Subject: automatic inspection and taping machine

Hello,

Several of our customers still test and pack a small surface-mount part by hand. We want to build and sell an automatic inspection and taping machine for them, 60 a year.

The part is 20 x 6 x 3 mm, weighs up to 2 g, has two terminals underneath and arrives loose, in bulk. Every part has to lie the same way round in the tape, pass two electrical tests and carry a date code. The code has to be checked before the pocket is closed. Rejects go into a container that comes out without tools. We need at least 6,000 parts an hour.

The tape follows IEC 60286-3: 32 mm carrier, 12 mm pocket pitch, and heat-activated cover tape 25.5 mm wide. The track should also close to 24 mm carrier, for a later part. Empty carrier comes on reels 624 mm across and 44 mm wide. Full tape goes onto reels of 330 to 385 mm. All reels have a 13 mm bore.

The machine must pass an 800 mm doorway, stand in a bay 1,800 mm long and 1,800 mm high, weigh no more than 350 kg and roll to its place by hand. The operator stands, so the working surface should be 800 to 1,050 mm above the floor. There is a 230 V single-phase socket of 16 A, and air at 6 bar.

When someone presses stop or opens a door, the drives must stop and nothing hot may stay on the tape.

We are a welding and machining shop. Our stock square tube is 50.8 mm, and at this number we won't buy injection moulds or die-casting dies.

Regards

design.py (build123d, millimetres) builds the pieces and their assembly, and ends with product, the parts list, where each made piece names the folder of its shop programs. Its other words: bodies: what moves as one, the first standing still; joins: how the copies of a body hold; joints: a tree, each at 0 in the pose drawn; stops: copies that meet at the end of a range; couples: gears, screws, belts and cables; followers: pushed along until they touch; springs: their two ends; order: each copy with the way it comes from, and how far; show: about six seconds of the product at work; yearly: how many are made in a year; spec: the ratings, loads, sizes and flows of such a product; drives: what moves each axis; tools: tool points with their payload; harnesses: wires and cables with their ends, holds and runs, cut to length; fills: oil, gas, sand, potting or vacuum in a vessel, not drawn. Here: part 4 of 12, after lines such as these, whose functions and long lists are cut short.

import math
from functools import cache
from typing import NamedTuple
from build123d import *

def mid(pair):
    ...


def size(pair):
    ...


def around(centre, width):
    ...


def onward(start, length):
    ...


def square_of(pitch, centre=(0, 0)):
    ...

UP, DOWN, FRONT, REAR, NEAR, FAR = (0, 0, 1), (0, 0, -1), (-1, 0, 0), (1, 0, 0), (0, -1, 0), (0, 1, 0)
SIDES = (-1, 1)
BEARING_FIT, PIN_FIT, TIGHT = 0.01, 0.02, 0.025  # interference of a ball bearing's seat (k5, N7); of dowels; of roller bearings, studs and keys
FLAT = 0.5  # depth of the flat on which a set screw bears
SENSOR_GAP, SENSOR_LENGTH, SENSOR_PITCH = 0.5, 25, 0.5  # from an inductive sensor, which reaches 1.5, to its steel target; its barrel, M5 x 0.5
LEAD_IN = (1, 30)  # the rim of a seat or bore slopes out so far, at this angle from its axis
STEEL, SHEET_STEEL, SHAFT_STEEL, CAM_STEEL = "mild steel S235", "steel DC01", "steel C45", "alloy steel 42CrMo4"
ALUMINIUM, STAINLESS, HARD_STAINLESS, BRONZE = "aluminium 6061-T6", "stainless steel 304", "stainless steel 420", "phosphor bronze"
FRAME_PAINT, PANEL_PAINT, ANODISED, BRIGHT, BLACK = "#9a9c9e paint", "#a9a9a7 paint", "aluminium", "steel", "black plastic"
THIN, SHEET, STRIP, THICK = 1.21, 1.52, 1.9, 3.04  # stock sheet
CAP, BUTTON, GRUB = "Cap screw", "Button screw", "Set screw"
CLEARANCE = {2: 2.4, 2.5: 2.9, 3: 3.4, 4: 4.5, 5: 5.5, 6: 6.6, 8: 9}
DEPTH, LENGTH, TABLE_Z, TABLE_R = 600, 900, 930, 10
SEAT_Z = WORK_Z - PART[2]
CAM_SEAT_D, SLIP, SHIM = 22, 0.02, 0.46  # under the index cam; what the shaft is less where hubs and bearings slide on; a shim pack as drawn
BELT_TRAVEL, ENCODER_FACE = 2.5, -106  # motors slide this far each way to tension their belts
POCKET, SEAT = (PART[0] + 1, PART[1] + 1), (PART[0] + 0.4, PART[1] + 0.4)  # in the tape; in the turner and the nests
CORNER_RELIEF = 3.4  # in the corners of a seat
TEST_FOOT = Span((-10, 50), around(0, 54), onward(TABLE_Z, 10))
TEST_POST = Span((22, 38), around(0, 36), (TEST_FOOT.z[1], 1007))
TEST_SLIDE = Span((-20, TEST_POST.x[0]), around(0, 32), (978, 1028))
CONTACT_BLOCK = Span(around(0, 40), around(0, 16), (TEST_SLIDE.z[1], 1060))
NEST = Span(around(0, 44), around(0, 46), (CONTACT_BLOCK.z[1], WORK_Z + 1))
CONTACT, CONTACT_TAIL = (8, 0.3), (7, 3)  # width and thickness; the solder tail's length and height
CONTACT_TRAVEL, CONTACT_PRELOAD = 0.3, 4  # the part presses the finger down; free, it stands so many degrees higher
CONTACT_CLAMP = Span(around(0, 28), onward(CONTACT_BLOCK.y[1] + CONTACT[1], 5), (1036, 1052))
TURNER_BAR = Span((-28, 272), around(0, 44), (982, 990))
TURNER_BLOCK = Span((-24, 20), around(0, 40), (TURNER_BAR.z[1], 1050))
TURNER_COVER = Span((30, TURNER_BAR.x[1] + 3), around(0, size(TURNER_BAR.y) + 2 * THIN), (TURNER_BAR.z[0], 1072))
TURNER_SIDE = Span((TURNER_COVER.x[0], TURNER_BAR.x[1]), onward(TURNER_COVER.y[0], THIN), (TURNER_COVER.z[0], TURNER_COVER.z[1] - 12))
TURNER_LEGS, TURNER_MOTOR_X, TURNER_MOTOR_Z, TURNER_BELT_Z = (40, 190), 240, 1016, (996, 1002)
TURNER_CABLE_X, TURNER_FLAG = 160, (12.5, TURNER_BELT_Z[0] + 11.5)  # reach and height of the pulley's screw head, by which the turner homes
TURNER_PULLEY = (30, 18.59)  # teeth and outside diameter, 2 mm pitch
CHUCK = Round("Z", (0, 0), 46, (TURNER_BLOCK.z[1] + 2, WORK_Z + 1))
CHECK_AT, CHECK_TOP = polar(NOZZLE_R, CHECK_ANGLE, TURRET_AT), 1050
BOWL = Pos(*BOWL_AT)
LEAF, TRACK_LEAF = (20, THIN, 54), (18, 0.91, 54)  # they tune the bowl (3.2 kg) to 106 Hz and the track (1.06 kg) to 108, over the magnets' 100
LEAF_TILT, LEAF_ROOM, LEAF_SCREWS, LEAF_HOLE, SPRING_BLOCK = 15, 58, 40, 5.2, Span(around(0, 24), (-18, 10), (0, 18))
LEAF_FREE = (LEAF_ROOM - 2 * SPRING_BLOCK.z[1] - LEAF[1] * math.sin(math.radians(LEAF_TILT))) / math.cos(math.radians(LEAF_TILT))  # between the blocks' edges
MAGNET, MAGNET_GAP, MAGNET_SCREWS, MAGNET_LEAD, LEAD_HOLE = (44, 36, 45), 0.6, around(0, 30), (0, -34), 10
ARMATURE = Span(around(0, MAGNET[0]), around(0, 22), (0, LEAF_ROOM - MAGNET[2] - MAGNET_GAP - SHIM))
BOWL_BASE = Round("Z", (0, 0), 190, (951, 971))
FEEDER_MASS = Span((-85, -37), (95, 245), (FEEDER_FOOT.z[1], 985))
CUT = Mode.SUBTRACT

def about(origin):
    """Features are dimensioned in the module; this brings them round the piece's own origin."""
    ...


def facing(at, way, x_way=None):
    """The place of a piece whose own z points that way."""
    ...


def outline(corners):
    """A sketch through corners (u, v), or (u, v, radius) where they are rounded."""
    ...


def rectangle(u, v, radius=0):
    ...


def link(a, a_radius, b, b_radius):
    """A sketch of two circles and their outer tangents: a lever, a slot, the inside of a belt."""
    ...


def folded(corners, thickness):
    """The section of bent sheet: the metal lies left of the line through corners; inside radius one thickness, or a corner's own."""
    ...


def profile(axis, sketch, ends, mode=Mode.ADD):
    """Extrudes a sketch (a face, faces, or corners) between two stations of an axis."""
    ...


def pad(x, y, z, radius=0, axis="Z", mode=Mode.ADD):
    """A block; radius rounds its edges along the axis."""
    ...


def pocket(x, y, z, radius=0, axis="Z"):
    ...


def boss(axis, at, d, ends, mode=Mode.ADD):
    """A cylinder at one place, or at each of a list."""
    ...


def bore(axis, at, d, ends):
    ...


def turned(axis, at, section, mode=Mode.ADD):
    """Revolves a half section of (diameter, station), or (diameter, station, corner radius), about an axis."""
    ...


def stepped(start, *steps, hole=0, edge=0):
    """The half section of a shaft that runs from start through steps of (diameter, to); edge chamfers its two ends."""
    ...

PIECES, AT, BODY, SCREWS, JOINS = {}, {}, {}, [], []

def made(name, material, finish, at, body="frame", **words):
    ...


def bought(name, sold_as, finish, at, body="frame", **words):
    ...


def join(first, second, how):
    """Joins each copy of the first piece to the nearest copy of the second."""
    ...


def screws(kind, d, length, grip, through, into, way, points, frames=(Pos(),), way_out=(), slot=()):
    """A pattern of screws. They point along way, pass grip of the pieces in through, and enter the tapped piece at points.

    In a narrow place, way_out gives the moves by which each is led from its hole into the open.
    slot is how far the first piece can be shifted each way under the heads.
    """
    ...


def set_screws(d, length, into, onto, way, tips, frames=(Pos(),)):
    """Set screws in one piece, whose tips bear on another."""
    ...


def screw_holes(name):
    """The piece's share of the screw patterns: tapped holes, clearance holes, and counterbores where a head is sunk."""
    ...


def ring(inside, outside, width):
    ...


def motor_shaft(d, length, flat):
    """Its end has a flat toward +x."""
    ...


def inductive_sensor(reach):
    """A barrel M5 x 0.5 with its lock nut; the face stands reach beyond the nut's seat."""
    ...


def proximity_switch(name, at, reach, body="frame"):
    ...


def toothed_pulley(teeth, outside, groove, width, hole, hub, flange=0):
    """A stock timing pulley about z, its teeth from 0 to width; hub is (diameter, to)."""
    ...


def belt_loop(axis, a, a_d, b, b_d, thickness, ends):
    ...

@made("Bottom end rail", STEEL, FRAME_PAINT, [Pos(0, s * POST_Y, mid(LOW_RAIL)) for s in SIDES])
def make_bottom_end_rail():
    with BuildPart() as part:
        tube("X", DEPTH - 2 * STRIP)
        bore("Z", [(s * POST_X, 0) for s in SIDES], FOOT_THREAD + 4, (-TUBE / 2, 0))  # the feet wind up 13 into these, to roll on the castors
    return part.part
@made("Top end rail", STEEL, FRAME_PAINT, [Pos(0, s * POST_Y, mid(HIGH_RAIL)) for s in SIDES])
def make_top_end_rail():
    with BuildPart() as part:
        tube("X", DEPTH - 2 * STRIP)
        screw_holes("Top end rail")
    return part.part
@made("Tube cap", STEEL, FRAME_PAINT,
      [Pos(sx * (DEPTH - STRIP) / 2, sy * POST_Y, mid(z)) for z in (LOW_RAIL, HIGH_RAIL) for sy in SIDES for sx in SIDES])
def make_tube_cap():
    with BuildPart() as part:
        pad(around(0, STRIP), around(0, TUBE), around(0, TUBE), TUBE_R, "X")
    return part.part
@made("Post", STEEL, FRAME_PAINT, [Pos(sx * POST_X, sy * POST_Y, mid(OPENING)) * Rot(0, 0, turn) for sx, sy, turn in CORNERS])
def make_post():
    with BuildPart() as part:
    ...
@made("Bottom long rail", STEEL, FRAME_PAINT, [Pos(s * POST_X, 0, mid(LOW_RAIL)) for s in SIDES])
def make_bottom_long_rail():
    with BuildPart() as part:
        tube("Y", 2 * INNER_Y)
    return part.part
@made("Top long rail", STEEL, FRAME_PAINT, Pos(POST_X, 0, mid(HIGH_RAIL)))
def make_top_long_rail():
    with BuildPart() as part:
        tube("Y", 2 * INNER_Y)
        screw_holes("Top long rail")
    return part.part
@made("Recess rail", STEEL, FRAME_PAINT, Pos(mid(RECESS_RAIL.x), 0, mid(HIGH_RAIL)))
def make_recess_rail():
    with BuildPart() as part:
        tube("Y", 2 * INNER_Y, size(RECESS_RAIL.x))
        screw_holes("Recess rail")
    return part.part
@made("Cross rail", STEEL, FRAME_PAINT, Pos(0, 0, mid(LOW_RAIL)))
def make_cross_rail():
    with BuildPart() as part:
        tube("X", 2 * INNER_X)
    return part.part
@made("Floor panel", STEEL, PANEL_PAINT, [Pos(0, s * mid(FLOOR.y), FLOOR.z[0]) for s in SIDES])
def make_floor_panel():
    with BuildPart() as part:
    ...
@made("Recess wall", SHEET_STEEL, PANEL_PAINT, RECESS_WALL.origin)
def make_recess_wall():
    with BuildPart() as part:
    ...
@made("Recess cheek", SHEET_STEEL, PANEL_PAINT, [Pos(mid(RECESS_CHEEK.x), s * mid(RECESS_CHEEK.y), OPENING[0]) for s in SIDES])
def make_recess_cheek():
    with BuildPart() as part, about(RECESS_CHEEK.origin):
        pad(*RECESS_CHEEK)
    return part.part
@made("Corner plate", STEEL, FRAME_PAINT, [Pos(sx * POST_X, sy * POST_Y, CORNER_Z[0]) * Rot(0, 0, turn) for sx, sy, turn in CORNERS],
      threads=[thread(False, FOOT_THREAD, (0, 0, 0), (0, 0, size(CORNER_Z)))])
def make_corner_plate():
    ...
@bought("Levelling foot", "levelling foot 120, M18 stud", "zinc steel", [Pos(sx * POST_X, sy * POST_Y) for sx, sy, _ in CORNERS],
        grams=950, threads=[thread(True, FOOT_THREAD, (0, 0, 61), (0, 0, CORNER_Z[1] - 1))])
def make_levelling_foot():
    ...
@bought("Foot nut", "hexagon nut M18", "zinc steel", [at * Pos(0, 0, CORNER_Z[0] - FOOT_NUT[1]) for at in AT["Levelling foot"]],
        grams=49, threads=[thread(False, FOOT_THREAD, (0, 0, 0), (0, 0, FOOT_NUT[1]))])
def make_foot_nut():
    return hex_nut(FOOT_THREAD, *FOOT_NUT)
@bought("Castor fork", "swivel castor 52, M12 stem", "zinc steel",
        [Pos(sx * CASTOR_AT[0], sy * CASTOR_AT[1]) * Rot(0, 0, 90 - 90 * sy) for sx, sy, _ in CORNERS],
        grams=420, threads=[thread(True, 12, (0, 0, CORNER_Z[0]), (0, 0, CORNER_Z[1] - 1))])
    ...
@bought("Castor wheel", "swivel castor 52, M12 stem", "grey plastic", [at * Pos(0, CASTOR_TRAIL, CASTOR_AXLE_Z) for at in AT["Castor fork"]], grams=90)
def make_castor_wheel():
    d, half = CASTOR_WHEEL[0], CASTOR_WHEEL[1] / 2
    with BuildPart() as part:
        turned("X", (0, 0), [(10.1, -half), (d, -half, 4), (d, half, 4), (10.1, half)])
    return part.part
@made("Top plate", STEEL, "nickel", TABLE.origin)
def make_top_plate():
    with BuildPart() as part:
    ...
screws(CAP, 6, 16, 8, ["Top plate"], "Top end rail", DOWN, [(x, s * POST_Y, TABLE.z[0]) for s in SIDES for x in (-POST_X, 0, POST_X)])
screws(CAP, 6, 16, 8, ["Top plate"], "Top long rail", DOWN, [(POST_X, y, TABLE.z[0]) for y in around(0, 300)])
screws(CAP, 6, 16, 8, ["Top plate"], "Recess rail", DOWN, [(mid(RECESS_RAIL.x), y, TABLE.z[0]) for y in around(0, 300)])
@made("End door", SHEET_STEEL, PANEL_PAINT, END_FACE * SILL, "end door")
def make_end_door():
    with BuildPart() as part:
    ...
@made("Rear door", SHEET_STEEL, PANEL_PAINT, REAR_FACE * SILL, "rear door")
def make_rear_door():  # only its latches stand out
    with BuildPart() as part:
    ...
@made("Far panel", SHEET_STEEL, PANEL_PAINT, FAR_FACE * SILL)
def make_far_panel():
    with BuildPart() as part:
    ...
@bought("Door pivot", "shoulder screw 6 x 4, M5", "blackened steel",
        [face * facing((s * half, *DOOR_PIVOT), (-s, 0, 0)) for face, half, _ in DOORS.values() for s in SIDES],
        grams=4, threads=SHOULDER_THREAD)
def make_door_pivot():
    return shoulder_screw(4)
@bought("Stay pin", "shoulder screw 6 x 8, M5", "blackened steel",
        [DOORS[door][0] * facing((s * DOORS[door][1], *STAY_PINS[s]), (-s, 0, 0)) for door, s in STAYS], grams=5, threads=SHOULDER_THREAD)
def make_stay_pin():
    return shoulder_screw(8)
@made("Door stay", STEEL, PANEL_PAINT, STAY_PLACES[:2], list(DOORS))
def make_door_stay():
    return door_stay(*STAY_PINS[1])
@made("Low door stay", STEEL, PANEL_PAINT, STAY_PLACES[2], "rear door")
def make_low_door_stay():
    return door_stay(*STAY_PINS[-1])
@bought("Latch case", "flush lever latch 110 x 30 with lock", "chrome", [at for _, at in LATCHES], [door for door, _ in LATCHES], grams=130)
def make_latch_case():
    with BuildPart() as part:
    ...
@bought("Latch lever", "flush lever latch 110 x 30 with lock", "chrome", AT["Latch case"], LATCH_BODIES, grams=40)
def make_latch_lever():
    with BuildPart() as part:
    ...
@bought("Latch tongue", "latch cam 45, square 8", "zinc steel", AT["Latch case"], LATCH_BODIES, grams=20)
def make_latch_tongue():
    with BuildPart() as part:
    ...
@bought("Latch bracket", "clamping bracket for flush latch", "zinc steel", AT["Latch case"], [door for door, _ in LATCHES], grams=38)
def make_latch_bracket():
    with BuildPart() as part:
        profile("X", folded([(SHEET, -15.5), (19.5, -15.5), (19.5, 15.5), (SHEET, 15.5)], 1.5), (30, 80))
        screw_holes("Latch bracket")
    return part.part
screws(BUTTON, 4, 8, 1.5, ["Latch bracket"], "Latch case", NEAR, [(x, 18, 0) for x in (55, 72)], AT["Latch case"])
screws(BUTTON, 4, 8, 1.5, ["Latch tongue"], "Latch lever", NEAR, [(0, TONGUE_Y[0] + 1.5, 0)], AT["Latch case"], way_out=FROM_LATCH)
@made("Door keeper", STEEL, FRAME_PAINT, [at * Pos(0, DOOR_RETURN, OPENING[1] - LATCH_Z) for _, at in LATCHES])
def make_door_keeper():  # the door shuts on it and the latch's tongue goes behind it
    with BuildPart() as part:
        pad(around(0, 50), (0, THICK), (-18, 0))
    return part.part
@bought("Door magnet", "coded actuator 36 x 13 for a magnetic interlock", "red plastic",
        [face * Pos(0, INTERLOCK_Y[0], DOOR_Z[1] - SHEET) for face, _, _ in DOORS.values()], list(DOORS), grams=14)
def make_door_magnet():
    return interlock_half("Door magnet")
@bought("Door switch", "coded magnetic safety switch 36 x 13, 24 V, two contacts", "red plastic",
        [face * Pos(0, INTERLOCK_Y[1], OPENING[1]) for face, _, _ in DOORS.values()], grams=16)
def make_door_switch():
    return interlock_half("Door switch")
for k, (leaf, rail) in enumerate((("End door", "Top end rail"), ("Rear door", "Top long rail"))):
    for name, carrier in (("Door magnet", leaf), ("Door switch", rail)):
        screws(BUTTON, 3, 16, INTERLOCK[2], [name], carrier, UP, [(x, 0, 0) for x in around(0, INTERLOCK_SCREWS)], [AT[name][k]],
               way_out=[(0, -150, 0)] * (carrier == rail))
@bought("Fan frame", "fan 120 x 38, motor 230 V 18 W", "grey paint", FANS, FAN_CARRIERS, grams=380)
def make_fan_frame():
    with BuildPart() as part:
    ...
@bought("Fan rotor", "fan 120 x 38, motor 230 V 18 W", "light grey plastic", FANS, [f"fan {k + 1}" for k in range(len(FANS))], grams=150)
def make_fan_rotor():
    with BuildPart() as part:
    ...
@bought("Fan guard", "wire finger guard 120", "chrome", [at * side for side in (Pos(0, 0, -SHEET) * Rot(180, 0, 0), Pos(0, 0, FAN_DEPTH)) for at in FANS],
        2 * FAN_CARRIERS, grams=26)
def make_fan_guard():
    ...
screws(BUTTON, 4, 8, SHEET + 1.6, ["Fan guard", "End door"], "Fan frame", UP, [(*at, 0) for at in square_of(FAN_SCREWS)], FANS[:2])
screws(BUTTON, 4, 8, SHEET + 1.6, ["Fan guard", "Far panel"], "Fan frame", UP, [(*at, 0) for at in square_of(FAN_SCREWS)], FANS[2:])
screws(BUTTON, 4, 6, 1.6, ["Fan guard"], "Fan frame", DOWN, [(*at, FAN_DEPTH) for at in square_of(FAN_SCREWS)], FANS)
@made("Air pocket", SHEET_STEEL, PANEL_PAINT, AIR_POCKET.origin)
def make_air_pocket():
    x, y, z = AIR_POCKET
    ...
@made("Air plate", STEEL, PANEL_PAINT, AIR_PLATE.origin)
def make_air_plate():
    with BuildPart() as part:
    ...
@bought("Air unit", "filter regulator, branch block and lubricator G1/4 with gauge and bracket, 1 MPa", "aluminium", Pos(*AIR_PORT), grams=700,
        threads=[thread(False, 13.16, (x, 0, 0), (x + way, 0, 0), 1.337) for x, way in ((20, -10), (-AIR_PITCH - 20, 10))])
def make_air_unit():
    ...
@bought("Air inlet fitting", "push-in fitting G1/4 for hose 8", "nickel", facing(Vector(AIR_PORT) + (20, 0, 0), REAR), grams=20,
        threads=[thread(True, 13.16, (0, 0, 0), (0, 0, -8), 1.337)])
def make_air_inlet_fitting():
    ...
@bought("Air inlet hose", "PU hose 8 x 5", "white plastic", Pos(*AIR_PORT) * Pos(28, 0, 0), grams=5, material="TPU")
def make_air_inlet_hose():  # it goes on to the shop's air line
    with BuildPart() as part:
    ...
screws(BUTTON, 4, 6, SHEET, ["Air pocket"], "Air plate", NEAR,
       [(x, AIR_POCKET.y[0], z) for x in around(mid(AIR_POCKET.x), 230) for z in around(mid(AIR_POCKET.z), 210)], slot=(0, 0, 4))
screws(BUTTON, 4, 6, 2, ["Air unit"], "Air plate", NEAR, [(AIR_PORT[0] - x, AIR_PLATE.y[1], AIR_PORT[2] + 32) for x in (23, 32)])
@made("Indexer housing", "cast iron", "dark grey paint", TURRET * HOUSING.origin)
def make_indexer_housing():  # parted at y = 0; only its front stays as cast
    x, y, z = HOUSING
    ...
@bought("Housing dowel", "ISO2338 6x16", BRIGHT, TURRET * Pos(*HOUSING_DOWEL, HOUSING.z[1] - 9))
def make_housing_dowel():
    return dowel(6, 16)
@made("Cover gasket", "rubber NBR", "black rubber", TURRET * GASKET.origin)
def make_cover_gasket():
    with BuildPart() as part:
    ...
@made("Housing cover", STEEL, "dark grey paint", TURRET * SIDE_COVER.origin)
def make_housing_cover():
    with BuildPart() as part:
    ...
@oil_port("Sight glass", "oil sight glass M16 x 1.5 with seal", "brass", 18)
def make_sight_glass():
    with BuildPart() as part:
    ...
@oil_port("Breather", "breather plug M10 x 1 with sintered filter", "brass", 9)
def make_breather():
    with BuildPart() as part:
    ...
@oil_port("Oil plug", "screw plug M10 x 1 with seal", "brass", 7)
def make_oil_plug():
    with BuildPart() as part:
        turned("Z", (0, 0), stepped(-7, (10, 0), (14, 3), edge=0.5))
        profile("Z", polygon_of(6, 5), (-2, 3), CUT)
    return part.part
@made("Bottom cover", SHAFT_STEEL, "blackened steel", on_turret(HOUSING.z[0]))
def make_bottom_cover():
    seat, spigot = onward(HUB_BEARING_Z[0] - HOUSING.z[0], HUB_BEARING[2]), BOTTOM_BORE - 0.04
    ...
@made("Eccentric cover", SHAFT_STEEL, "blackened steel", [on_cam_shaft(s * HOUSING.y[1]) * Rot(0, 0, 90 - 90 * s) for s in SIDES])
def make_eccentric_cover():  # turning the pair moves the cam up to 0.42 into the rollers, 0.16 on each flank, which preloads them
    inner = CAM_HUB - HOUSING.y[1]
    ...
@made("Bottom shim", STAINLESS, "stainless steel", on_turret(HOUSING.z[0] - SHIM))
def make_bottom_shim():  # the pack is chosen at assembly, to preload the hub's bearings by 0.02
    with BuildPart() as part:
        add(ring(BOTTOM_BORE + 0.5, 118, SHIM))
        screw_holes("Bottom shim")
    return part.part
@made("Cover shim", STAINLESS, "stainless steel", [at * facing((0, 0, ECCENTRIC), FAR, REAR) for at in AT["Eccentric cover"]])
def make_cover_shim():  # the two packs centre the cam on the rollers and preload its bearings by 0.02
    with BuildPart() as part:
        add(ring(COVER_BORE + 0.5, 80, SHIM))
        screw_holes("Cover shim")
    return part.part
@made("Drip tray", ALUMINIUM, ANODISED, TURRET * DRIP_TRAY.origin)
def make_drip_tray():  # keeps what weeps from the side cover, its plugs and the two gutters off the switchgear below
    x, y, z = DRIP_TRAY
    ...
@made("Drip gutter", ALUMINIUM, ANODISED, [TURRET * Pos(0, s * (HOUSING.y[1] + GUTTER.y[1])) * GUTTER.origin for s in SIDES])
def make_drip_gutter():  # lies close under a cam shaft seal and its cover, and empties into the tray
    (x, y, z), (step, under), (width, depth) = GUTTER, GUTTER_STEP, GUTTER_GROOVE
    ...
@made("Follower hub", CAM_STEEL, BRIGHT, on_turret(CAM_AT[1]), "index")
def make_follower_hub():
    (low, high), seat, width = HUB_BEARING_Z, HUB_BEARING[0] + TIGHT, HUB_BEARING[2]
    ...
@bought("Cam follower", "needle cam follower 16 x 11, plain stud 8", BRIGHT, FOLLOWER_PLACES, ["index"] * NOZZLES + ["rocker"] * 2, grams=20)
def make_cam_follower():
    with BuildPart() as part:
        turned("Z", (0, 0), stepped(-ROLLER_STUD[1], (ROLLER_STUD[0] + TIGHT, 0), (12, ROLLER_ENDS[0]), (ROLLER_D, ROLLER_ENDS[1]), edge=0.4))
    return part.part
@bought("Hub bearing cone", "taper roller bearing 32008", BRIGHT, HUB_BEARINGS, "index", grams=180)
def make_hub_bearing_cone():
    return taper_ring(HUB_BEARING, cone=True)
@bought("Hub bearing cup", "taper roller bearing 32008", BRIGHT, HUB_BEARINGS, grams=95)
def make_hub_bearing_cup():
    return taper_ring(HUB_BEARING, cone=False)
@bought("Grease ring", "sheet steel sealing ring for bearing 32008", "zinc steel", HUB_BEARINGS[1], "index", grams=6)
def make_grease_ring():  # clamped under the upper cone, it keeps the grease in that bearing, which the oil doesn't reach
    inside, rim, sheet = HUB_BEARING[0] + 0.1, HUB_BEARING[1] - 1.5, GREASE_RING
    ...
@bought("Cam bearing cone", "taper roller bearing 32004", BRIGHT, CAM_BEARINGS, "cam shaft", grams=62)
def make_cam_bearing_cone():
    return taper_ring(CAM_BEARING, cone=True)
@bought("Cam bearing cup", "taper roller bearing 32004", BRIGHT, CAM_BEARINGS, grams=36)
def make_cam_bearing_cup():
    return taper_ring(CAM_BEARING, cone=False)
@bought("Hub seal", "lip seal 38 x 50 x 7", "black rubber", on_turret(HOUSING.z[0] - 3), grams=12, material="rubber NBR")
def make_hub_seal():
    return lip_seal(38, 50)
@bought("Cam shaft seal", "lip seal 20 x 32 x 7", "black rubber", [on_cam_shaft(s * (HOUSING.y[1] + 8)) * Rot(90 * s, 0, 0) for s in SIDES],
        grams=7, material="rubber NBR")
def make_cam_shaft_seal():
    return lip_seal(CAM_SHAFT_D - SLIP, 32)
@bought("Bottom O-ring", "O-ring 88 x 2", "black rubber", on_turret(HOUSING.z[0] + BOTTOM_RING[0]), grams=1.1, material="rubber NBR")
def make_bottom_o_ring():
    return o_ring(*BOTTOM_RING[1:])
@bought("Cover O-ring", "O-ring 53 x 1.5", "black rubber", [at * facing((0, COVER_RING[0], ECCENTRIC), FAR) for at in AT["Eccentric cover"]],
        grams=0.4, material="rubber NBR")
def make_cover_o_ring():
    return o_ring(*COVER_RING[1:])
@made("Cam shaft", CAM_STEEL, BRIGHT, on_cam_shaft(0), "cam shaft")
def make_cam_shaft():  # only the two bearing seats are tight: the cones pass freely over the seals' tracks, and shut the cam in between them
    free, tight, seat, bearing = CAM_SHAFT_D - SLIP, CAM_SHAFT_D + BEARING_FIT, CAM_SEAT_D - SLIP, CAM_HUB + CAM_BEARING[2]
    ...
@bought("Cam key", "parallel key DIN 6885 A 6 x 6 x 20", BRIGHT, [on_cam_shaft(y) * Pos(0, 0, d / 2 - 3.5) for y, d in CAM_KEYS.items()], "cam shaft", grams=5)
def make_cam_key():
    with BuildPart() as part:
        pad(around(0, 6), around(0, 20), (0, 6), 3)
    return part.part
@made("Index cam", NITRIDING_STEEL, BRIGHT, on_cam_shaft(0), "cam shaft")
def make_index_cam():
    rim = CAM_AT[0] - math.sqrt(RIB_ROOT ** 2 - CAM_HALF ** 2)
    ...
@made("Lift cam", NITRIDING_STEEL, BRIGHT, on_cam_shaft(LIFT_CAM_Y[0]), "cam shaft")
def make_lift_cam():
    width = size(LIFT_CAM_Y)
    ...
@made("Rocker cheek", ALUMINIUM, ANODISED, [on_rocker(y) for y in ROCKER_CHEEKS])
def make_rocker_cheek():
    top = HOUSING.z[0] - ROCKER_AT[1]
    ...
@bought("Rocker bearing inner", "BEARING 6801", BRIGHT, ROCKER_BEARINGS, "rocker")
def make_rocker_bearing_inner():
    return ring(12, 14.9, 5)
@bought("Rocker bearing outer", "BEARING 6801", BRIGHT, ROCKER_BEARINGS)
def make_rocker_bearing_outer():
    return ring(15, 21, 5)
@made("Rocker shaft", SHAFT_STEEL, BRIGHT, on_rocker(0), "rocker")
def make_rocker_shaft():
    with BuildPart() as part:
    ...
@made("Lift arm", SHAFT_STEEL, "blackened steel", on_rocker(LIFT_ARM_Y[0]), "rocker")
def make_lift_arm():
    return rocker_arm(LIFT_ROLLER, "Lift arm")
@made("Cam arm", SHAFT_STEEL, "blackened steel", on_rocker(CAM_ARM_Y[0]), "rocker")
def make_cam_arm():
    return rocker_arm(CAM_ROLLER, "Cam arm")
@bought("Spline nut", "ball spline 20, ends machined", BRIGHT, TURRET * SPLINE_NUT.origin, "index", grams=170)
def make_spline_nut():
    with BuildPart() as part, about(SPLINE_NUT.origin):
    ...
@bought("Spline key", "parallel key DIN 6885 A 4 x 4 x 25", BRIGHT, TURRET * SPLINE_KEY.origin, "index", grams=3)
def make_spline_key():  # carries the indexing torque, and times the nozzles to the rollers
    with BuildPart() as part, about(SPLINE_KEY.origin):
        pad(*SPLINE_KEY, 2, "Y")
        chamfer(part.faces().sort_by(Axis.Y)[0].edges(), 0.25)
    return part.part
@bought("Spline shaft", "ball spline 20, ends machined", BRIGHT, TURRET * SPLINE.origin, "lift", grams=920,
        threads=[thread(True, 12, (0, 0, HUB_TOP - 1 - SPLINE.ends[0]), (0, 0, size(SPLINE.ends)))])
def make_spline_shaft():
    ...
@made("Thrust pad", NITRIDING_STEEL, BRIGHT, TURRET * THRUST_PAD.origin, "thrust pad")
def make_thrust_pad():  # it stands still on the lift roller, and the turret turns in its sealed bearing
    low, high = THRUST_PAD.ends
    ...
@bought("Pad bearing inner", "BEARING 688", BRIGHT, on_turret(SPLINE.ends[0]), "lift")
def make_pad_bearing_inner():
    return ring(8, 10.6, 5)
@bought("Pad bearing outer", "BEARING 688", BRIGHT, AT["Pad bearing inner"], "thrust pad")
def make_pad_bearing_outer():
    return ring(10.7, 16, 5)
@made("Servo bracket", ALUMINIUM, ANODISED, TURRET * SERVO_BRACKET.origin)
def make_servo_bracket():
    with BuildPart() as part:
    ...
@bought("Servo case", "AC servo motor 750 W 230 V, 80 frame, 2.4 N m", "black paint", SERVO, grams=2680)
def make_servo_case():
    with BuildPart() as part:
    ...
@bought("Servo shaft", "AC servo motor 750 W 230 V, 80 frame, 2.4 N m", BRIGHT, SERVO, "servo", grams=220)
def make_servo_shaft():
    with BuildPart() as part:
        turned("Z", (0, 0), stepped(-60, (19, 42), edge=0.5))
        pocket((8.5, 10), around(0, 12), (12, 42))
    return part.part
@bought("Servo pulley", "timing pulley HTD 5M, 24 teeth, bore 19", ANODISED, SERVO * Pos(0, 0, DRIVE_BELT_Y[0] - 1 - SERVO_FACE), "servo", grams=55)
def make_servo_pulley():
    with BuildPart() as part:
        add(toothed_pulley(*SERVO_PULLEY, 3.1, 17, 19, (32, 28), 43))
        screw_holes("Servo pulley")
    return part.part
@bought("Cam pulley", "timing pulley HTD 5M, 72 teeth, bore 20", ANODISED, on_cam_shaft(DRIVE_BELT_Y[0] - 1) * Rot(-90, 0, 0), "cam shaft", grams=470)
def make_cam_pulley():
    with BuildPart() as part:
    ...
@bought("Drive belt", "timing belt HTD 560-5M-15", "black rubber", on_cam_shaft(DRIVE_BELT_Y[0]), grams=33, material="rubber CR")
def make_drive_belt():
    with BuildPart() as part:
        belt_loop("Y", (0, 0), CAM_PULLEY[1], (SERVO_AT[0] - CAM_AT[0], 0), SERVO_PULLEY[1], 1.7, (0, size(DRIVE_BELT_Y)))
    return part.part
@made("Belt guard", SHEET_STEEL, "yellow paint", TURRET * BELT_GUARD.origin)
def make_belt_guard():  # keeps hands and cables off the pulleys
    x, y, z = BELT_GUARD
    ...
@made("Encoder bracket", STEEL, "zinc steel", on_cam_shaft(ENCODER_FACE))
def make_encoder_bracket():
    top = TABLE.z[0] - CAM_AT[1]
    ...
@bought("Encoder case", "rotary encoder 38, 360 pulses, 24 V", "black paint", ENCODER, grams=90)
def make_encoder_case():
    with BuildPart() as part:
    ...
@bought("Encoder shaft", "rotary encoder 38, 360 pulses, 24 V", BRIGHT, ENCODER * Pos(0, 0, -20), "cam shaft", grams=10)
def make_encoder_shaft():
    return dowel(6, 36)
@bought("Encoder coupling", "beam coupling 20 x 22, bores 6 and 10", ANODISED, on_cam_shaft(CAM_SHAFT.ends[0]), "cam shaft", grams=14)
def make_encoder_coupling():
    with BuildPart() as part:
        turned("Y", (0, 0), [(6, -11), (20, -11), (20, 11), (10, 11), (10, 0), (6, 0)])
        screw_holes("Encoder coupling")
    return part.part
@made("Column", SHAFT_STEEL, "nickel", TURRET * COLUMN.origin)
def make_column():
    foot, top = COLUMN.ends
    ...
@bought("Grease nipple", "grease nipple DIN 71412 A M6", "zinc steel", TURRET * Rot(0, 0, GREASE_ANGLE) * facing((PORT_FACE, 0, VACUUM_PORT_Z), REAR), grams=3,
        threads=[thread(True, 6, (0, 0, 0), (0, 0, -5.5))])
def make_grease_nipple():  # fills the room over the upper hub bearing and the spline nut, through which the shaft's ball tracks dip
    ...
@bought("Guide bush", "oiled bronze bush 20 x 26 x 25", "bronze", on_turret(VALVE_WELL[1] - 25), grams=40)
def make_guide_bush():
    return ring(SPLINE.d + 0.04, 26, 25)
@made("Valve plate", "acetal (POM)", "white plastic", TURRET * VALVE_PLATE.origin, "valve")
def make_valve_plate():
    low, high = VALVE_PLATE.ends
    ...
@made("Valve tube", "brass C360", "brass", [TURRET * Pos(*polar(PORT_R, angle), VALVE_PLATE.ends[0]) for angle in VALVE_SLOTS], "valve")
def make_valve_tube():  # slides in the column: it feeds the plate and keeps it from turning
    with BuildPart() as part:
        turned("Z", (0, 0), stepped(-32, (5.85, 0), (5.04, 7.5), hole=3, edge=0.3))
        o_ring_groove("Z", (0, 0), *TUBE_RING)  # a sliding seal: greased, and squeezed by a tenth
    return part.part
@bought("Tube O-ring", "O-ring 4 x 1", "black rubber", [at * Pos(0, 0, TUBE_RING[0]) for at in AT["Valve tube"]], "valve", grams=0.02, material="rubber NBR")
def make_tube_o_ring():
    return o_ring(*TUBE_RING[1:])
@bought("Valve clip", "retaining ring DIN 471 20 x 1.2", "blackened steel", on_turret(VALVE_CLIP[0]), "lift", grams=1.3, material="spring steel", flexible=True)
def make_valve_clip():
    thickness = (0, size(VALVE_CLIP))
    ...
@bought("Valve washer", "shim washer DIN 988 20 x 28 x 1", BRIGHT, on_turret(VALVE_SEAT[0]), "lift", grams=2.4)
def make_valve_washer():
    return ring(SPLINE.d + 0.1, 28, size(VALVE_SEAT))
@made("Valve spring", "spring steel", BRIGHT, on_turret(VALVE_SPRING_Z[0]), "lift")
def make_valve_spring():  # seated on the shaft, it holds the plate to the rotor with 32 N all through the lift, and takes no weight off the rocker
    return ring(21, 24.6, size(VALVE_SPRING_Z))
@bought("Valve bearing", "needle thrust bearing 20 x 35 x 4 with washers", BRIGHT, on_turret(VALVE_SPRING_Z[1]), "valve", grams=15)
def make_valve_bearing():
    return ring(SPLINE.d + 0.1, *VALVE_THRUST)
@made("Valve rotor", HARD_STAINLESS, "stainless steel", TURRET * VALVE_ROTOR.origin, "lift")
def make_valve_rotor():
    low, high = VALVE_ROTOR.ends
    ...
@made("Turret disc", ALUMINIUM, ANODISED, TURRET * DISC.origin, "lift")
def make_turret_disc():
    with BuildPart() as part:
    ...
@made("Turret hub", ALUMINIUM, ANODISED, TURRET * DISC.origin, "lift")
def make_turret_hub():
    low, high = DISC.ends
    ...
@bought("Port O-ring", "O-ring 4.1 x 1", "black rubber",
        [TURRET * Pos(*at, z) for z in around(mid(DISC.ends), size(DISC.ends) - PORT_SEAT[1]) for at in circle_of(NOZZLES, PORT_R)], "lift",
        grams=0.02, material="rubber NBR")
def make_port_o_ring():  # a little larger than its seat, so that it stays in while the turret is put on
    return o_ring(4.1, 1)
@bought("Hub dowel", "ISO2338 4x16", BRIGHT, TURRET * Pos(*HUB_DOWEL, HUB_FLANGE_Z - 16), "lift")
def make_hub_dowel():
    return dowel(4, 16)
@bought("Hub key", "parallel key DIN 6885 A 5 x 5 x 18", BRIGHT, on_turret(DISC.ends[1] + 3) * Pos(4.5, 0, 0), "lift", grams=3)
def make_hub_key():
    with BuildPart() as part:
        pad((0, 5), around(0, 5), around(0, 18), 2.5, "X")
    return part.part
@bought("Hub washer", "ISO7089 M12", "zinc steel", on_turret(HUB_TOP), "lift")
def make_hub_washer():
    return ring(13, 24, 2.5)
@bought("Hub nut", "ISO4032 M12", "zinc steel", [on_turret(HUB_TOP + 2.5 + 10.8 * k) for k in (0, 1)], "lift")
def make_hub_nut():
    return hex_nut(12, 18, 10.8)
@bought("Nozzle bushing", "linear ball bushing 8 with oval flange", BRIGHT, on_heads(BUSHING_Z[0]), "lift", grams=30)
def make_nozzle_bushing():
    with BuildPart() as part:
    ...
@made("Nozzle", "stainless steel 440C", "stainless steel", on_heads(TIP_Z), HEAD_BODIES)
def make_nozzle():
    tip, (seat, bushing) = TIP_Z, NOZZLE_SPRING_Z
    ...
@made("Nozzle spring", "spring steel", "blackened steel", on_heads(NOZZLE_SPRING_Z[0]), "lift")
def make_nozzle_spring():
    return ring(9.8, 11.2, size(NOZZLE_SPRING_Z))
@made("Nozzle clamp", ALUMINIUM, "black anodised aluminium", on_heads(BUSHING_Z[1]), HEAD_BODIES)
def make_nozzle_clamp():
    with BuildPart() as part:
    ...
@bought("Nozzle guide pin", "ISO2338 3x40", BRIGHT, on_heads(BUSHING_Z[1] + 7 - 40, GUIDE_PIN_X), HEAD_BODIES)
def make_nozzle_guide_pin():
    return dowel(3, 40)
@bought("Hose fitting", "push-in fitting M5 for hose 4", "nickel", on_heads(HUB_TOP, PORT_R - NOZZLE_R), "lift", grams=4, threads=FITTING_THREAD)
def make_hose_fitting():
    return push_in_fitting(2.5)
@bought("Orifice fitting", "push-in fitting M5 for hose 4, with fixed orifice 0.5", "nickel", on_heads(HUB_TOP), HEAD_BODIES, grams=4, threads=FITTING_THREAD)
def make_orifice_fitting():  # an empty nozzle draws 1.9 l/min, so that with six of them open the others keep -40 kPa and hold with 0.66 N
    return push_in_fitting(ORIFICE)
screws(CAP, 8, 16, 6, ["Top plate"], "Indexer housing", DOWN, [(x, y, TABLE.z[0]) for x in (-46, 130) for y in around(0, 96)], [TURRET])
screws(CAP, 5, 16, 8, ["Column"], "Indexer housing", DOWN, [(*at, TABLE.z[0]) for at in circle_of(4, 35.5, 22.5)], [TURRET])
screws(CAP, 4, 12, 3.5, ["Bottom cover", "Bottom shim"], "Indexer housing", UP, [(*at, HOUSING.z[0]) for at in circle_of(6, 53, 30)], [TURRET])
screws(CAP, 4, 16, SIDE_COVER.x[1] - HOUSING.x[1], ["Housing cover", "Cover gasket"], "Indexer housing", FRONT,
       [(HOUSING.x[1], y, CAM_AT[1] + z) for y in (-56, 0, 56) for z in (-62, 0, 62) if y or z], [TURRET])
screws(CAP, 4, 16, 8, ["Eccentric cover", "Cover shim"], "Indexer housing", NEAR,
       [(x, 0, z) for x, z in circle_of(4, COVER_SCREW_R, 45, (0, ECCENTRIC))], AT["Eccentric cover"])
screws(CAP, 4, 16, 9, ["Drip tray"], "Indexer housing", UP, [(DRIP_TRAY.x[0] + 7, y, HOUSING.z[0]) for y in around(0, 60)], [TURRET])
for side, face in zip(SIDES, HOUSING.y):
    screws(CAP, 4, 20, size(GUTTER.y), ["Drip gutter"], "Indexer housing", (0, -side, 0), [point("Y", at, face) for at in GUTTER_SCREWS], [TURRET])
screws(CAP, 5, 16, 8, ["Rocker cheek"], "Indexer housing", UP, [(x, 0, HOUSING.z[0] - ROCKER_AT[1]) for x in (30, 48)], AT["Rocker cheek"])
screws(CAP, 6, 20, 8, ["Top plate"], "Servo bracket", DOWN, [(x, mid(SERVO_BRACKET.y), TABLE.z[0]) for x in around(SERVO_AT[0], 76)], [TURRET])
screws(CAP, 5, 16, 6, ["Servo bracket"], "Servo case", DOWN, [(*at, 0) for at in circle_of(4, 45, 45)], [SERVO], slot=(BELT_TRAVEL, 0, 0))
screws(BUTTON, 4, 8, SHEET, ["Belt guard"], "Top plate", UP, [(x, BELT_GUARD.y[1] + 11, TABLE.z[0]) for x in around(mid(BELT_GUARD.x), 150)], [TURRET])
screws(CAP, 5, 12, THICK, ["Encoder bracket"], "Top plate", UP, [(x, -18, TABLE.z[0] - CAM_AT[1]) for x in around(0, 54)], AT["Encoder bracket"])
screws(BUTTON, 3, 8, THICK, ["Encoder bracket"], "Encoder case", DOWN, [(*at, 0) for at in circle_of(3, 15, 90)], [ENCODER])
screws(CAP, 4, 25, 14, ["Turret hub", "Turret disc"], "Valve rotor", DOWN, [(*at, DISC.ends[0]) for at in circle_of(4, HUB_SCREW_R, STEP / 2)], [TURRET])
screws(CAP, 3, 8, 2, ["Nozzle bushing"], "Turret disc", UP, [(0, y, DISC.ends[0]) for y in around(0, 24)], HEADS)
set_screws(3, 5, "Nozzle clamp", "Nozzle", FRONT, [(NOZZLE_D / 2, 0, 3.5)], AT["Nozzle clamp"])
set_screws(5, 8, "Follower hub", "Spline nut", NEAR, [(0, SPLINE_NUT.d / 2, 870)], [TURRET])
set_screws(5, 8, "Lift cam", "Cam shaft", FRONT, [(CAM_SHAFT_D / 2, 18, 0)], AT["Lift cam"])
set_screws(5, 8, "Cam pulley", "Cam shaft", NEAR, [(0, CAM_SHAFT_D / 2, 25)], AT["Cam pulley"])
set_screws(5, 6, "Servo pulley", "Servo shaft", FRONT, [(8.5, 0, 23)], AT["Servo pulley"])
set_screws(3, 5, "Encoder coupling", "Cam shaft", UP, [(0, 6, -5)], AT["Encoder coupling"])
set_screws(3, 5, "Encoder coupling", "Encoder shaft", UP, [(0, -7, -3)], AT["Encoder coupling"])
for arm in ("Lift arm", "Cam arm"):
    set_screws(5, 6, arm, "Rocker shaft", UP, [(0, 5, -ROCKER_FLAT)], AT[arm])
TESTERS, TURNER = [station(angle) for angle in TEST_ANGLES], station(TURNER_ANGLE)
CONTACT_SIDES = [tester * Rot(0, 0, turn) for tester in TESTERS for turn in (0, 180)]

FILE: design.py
def part_seat(floor, top, turns=(0,)):
    """A pocket whose sloping rim draws the part to its middle; the corners are relieved."""
    (flare, angle), (x, y) = LEAD_IN, [around(0, side) for side in SEAT]
    throat = Plane.XY.offset(top - flare / math.tan(math.radians(angle))) * outline(rectangle(x, y))
    mouth = Plane.XY.offset(top) * outline(rectangle(*[around(0, side + 2 * flare) for side in SEAT]))
    with Locations([Rot(0, 0, turn) for turn in turns]):
        pocket(x, y, (floor, top))
        bore("Z", [(u, v) for u in x for v in y], CORNER_RELIEF, (floor, top))
        add(Solid.make_loft([throat.outer_wire(), mouth.outer_wire()], ruled=True), mode=CUT)


@made("Test foot", ALUMINIUM, ANODISED, [at * TEST_FOOT.origin for at in TESTERS])
def make_test_foot():
    with BuildPart() as part:
        with about(TEST_FOOT.origin):
            pad(*TEST_FOOT, 4)
        screw_holes("Test foot")
    return part.part


@made("Test post", ALUMINIUM, ANODISED, [at * TEST_POST.origin for at in TESTERS])
def make_test_post():
    with BuildPart() as part:
        with about(TEST_POST.origin):
            pad(*TEST_POST)
        screw_holes("Test post")
    return part.part


@made("Test slide", ALUMINIUM, ANODISED, [at * TEST_SLIDE.origin for at in TESTERS])
def make_test_slide():
    x, y, z = TEST_SLIDE
    with BuildPart() as part:
        with about(TEST_SLIDE.origin):
            profile("Y", [(x[1], z[0]), (x[1], z[1]), (x[0], z[1]), (x[0], z[1] - 12), (x[1] - 10, z[1] - 12, 4), (x[1] - 10, z[0])], y)
        screw_holes("Test slide")
    return part.part


@made("Contact block", "PEEK", "beige plastic", [at * CONTACT_BLOCK.origin for at in TESTERS])
def make_contact_block():
    with BuildPart() as part:
        with about(CONTACT_BLOCK.origin):
            pad(*CONTACT_BLOCK)
        screw_holes("Contact block")
    return part.part


@made("Test nest", "PEEK", "beige plastic", [at * NEST.origin for at in TESTERS])
def make_test_nest():
    with BuildPart() as part:
        with about(NEST.origin):
            pad(*NEST, 3)
            part_seat(SEAT_Z - CONTACT_TRAVEL, NEST.z[1])
            pocket(around(0, CONTACT[0] + 3), around(0, size(CONTACT_BLOCK.y) + 4), (NEST.z[0], SEAT_Z), 2)  # its roof holds the fingers down
        screw_holes("Test nest")
    return part.part


@made("Test contact", BRONZE, "gold", [at * Pos(0, CONTACT_CLAMP.y[0], CONTACT_BLOCK.z[0]) for at in CONTACT_SIDES], flexible=True)
def make_test_contact():
    back, top = CONTACT_CLAMP.y[0], SEAT_Z - CONTACT_BLOCK.z[0]
    with BuildPart() as part:
        with about(Pos(0, back)):
            profile("X", folded([(back + CONTACT_TAIL[0], CONTACT_TAIL[1]), (back, CONTACT_TAIL[1], 0.8), (back, top, 0.8), (1, top)], CONTACT[1]),
                    around(0, CONTACT[0]))
            pad(CONTACT_CLAMP.x, onward(back, -CONTACT[1]), [z - CONTACT_BLOCK.z[0] for z in CONTACT_CLAMP.z], 2, "Y")
        screw_holes("Test contact")
    return part.part


@made("Contact clamp", "PEEK", "beige plastic", [at * CONTACT_CLAMP.origin for at in CONTACT_SIDES])
def make_contact_clamp():
    with BuildPart() as part:
        with about(CONTACT_CLAMP.origin):
            pad(*CONTACT_CLAMP)
        screw_holes("Contact clamp")
    return part.part


screws(CAP, 5, 12, 4.5, ["Test foot"], "Top plate", DOWN, [(4, y, TABLE_Z) for y in around(0, 38)], TESTERS,
       way_out=[(0, 0, 10), (-35, 0, 0), (0, 0, 150)])
screws(CAP, 5, 12, 4.5, ["Test foot"], "Test post", UP, [(mid(TEST_POST.x), y, TEST_POST.z[0]) for y in around(0, 22)], TESTERS)
screws(CAP, 5, 25, size(TEST_POST.x), ["Test post"], "Test slide", FRONT, [(TEST_POST.x[0], y, 993) for y in around(0, 21)], TESTERS, slot=(0, 0, 3))
screws(CAP, 3, 12, 6, ["Test slide"], "Contact block", UP, [(x, 0, CONTACT_BLOCK.z[0]) for x in (-15, 3)], TESTERS)
screws(CAP, 3, 12, 7, ["Test nest"], "Contact block", DOWN, [(x, 0, NEST.z[0]) for x in around(0, 32)], TESTERS)
screws(CAP, 3, 10, 5 + CONTACT[1], ["Contact clamp", "Test contact"], "Contact block", NEAR,
       [(x, CONTACT_BLOCK.y[1], mid(CONTACT_CLAMP.z)) for x in around(0, 18)], CONTACT_SIDES)


@made("Turner leg", ALUMINIUM, ANODISED, [TURNER * Pos(x, 0, TABLE_Z) for x in TURNER_LEGS])
def make_turner_leg():
    top = TURNER_BAR.z[0] - TABLE_Z
    with BuildPart() as part:
        profile("X", [(-34, 0), (34, 0), (34, 10), (16, 10, 4), (16, top), (-16, top), (-16, 10, 4), (-34, 10)], around(0, 16))
        screw_holes("Turner leg")
    return part.part


@made("Turner bar", ALUMINIUM, ANODISED, TURNER * TURNER_BAR.origin)
def make_turner_bar():
    with BuildPart() as part:
        with about(TURNER_BAR.origin):
            pad(*TURNER_BAR)
            bore("Z", (TURNER_CABLE_X, 0), 14, TURNER_BAR.z)
        screw_holes("Turner bar")
    return part.part


TURNER_BEARING_Z = (1018, TURNER_BLOCK.z[1] - 5)


@made("Turner block", ALUMINIUM, ANODISED, TURNER * TURNER_BLOCK.origin)
def make_turner_block():
    low, high = TURNER_BEARING_Z
    with BuildPart() as part:
        with about(TURNER_BLOCK.origin):
            pad(*TURNER_BLOCK)
            pocket((-14, 40), around(0, 28), (TURNER_BLOCK.z[0], low - 3), 7)
            turned("Z", (0, 0), stepped(low - 3, (16, low), (19 - BEARING_FIT, high + 5)), CUT)
            bore("Y", (0, TURNER_FLAG[1]), 5, (TURNER_BLOCK.y[0], 0))  # M5
        screw_holes("Turner block")
    return part.part


@bought("Turner bearing inner", "BEARING 6800", BRIGHT, [TURNER * Pos(0, 0, z) for z in TURNER_BEARING_Z], "turner")
def make_turner_bearing_inner():
    return ring(10, 12.9, 5)


@bought("Turner bearing outer", "BEARING 6800", BRIGHT, AT["Turner bearing inner"])
def make_turner_bearing_outer():
    return ring(13, 19, 5)


@made("Turner spacer", ALUMINIUM, ANODISED, AT["Turner bearing outer"][0] * Pos(0, 0, 5))
def make_turner_spacer():  # between the outer rings
    return ring(16, 18.9, size(TURNER_BEARING_Z) - 5)


@made("Turner spindle", SHAFT_STEEL, BRIGHT, TURNER * CHUCK.origin, "turner")
def make_turner_spindle():
    with BuildPart() as part, about(CHUCK.origin):
        turned("Z", (0, 0), stepped(TURNER_BELT_Z[0] - 2, (8, TURNER_BEARING_Z[0] - 2), (10 + BEARING_FIT, TURNER_BLOCK.z[1]),
                                    (12.6, CHUCK.ends[0]), (8, CHUCK.ends[0] + 10), edge=0.4))
        for z in (TURNER_BELT_Z[0] + 11.5, CHUCK.ends[0] + 5):
            pocket(onward(4, -FLAT), around(0, 8), around(z, 6))
    return part.part


@made("Turner chuck", HARD_STAINLESS, "blackened steel", TURNER * CHUCK.origin, "turner")
def make_turner_chuck():  # the crossed pockets centre the part at each quarter turn
    with BuildPart() as part:
        with about(CHUCK.origin):
            turned("Z", (0, 0), stepped(CHUCK.ends[0], (CHUCK.d, SEAT_Z - 2), (32, CHUCK.ends[1]), edge=1))
            bore("Z", (0, 0), 8, onward(CHUCK.ends[0], 11))
            part_seat(SEAT_Z, CHUCK.ends[1], (0, 90))
        screw_holes("Turner chuck")
    return part.part


@made("Turner motor mount", ALUMINIUM, ANODISED, TURNER * Pos(TURNER_MOTOR_X, 0, TURNER_BAR.z[1]))
def make_turner_motor_mount():
    height = (0, TURNER_MOTOR_Z - TURNER_BAR.z[1])
    with BuildPart() as part:
        pad(around(0, 42), around(0, 42), height, 3)
        profile("Z", link((0, 0), 12.5, (-30, 0), 12.5), height, CUT)
        screw_holes("Turner motor mount")
    return part.part


TURNER_MOTOR = TURNER * Pos(TURNER_MOTOR_X, 0, TURNER_MOTOR_Z) * Rot(180, 0, 0)


@bought("Turner motor case", "stepper motor NEMA 17, 0.4 N m, 1.5 A", "black paint", TURNER_MOTOR, grams=275)
def make_turner_motor_case():
    with BuildPart() as part:
        pad(around(0, 42.3), around(0, 42.3), (-40, 0), 5)
        boss("Z", (0, 0), 22, (0, 2))
        bore("Z", (0, 0), 5.06, (-30, 2))
        screw_holes("Turner motor case")
    return part.part


@bought("Turner motor shaft", "stepper motor NEMA 17, 0.4 N m, 1.5 A", BRIGHT, TURNER_MOTOR * Pos(0, 0, -30) * Rot(0, 0, 180), "turner motor", grams=8)
def make_turner_motor_shaft():
    return motor_shaft(5, 53, 18)


@bought("Turner pulley", "timing pulley 2 mm, 30 teeth, bore 8", ANODISED, TURNER * Pos(0, 0, TURNER_BELT_Z[0] - 0.5), "turner", grams=10)
def make_turner_pulley():
    with BuildPart() as part:
        add(toothed_pulley(*TURNER_PULLEY, 1.15, 7, 8, (18, 16), 23))
        screw_holes("Turner pulley")
    return part.part


@bought("Turner motor pulley", "timing pulley 2 mm, 30 teeth, bore 5", ANODISED, AT["Turner pulley"][0] * Pos(TURNER_MOTOR_X, 0), "turner motor", grams=11)
def make_turner_motor_pulley():
    with BuildPart() as part:
        add(toothed_pulley(*TURNER_PULLEY, 1.15, 7, 5, (18, 16), 23))
        screw_holes("Turner motor pulley")
    return part.part


TURNER_SENSOR_REACH = TURNER_BLOCK.y[1] - TURNER_FLAG[0] - SENSOR_GAP


@proximity_switch("Turner sensor", TURNER * facing((0, TURNER_BLOCK.y[0], TURNER_FLAG[1]), FAR), TURNER_SENSOR_REACH)
def make_turner_sensor():  # the turner finds its angle here after each stop
    return inductive_sensor(TURNER_SENSOR_REACH)


@bought("Turner belt", "timing belt 540-2M-6", "black rubber", TURNER * Pos(0, 0, TURNER_BELT_Z[0]), grams=4, material="rubber CR")
def make_turner_belt():
    with BuildPart() as part:
        belt_loop("Z", (0, 0), TURNER_PULLEY[1], (TURNER_MOTOR_X, 0), TURNER_PULLEY[1], 0.8, (0, size(TURNER_BELT_Z)))
    return part.part


@made("Turner cover", STAINLESS, "stainless steel", TURNER * TURNER_COVER.origin)
def make_turner_cover():
    x, y, z = TURNER_COVER
    with BuildPart() as part:
        with about(TURNER_COVER.origin):
            profile("X", folded([(y[1], z[0]), (y[1], z[1]), (y[0], z[1]), (y[0], TURNER_SIDE.z[1])], THIN), TURNER_SIDE.x)
            profile("Y", folded([(x[1], z[0] + 8), (x[1], z[1]), (x[0], z[1])], THIN), around(0, size(y) - 6))
        screw_holes("Turner cover")
    return part.part


@made("Turner cover side", STAINLESS, "stainless steel", TURNER * TURNER_SIDE.origin)
def make_turner_cover_side():  # welded on and dressed flush, as the brake can't fold so deep a channel
    with BuildPart() as part:
        with about(TURNER_SIDE.origin):
            pad(*TURNER_SIDE)
        screw_holes("Turner cover side")
    return part.part


@made("Check post", ALUMINIUM, ANODISED, Pos(*CHECK_AT, TABLE_Z))
def make_check_post():
    top = CHECK_TOP - TABLE_Z
    with BuildPart() as part:
        profile("X", [(-34, 0), (17, 0), (17, 10), (-4, 10, 4), (-4, top - 8, 4), (6, top - 8), (6, top), (-16, top), (-16, 10, 4), (-34, 10)], (-10, 5))
        bore("Z", (0, 0), 4, (top - 14, top))
        screw_holes("Check post")
    return part.part


screws(CAP, 5, 12, 4.5, ["Turner leg"], "Top plate", DOWN, [(0, y, 0) for y in around(0, 56)], AT["Turner leg"])
screws(CAP, 4, 12, 3.5, ["Turner bar"], "Turner leg", DOWN, [(x, y, TURNER_BAR.z[0]) for x in TURNER_LEGS for y in around(0, 20)], [TURNER])
screws(CAP, 4, 12, 3.5, ["Turner bar"], "Turner block", UP, [(-19, y, TURNER_BAR.z[1]) for y in around(0, 28)], [TURNER])
screws(CAP, 3, 35, 30.5, ["Turner bar", "Turner motor mount"], "Turner motor case", DOWN, [(*at, 0) for at in square_of(31)], [TURNER_MOTOR],
       slot=(BELT_TRAVEL, 0, 0))
for side, wall in zip(SIDES, ("Turner cover side", "Turner cover")):
    screws(BUTTON, 3, 6, THIN, [wall], "Turner bar", (0, -side, 0), [(x, side * TURNER_BAR.y[1], mid(TURNER_BAR.z)) for x in (60, 240)], [TURNER])
screws(CAP, 4, 16, 10, ["Check post"], "Top plate", DOWN, [(-2.5, y, 0) for y in (-28, 11)], AT["Check post"])
set_screws(4, 8, "Turner chuck", "Turner spindle", FRONT, [(4 - FLAT, 0, 5)], AT["Turner chuck"])
screws(CAP, 3, 6, 0.5, ["Turner spindle"], "Turner pulley", FRONT, [(9, 0, 12)], AT["Turner pulley"])  # its tip bears on the flat
set_screws(3, 5, "Turner motor pulley", "Turner motor shaft", REAR, [(FLAT - 2.5, 0, 12)], AT["Turner motor pulley"])
join("Turner cover side", "Turner cover", "weld")
join("Turner bearing inner", "Turner spindle", "press")
join("Turner bearing outer", "Turner block", "press")


# ======================================================================================================================
# Feeders: each is a mass, leaning leaf springs, and a magnet that pulls on an armature
# ======================================================================================================================

BOWL_DRIVE = BOWL * Pos(0, 0, BOWL_BASE.ends[1])
TRACK_DRIVE = Pos(mid(FEEDER_MASS.x), mid(FEEDER_MASS.y), FEEDER_MASS.z[1]) * Rot(0, 0, 180)
BOWL_LEAVES, TRACK_LEAVES = [BOWL_DRIVE * Rot(0, 0, turn) * Pos(62, 0) for turn in (60, 180, 300)], [TRACK_DRIVE * Pos(0, y) for y in around(0, 100)]
VIBRATORS = [(BOWL_DRIVE, BOWL_LEAVES, "Leaf spring", LEAF[1], "Bowl base", "Bowl plate"),
             (TRACK_DRIVE, TRACK_LEAVES, "Track leaf spring", TRACK_LEAF[1], "Feeder mass", "Feeder bar")]
OVERHEAD, LEANING = Pos(0, 0, LEAF_ROOM) * Rot(180, 0, 0), Pos(0, 0, LEAF_ROOM / 2) * Rot(LEAF_TILT, 0, 0)
LEAF_SEAT = LEANING * Pos(0, -LEAF[1] / 2, -LEAF_SCREWS / 2)  # where the screw enters a block's face
LEAF_ENDS = [(leaf * turn, thickness) for turn in (Pos(), OVERHEAD) for _, leaves, _, thickness, _, _ in VIBRATORS for leaf in leaves]


def block_at(end, thickness):
    """A block stands closer in to a thinner leaf."""
    return end * Pos(0, (LEAF[1] - thickness) / 2 / math.cos(math.radians(LEAF_TILT)))


def feeder_leaf(sizes):
    with BuildPart() as part:
        Box(*sizes)
        bore("Y", [(0, z) for z in around(0, LEAF_SCREWS)], LEAF_HOLE, around(0, sizes[1]))  # close holes, which keep the height within 0.2
    return part.part


@made("Leaf spring", "spring steel", "blackened steel", [leaf * LEANING for leaf in BOWL_LEAVES])
def make_leaf_spring():
    return feeder_leaf(LEAF)


@made("Track leaf spring", "spring steel", "blackened steel", [leaf * LEANING for leaf in TRACK_LEAVES])
def make_track_leaf_spring():
    return feeder_leaf(TRACK_LEAF)


@made("Leaf clamp", STEEL, "blackened steel", [block_at(end, thickness) * LEAF_SEAT * Pos(0, thickness) for end, thickness in LEAF_ENDS])
def make_leaf_clamp():  # it ends opposite the block's edge, so that the leaf has one free length both ways
    with BuildPart() as part:
        pad(SPRING_BLOCK.x, (0, THICK), ((LEAF_SCREWS - LEAF[2]) / 2, (LEAF_SCREWS - LEAF_FREE) / 2), 1.5, "Y")
        screw_holes("Leaf clamp")
    return part.part


@made("Spring block", STEEL, "blackened steel", [block_at(*end) for end in LEAF_ENDS])
def make_spring_block():
    with BuildPart() as part:
        pad(*SPRING_BLOCK)
        with Locations(LEANING):
            pocket(around(0, 30), onward(-LEAF[1] / 2, 20), around(0, 80))
        screw_holes("Spring block")
    return part.part


@bought("Feeder magnet", "vibrator electromagnet 230 V 25 W", "black paint", [BOWL_DRIVE, TRACK_DRIVE], grams=330)
def make_feeder_magnet():
    with BuildPart() as part:
        pad(around(0, MAGNET[0]), around(0, 20), (0, MAGNET[2]))
        pad(around(0, 30), around(0, MAGNET[1]), (14, MAGNET[2] - 3), 5)  # coil
        screw_holes("Feeder magnet")
    return part.part


@made("Armature shim", STAINLESS, "stainless steel", [BOWL_DRIVE * OVERHEAD, TRACK_DRIVE * OVERHEAD])
def make_armature_shim():  # the pack sets the magnet's gap to a feeler gauge once the leaves are tight; it slides in above the slackened armature
    with BuildPart() as part:
        pad(ARMATURE.x, ARMATURE.y, (0, SHIM), 1)
        profile("Z", [link((x, 0), CLEARANCE[4] / 2, (x, ARMATURE.y[1]), CLEARANCE[4] / 2) for x in MAGNET_SCREWS], (0, SHIM), CUT)
    return part.part


@made("Armature", STEEL, "blackened steel", [at * Pos(0, 0, SHIM) for at in AT["Armature shim"]])
def make_armature():
    with BuildPart() as part:
        pad(*ARMATURE)
        screw_holes("Armature")
    return part.part
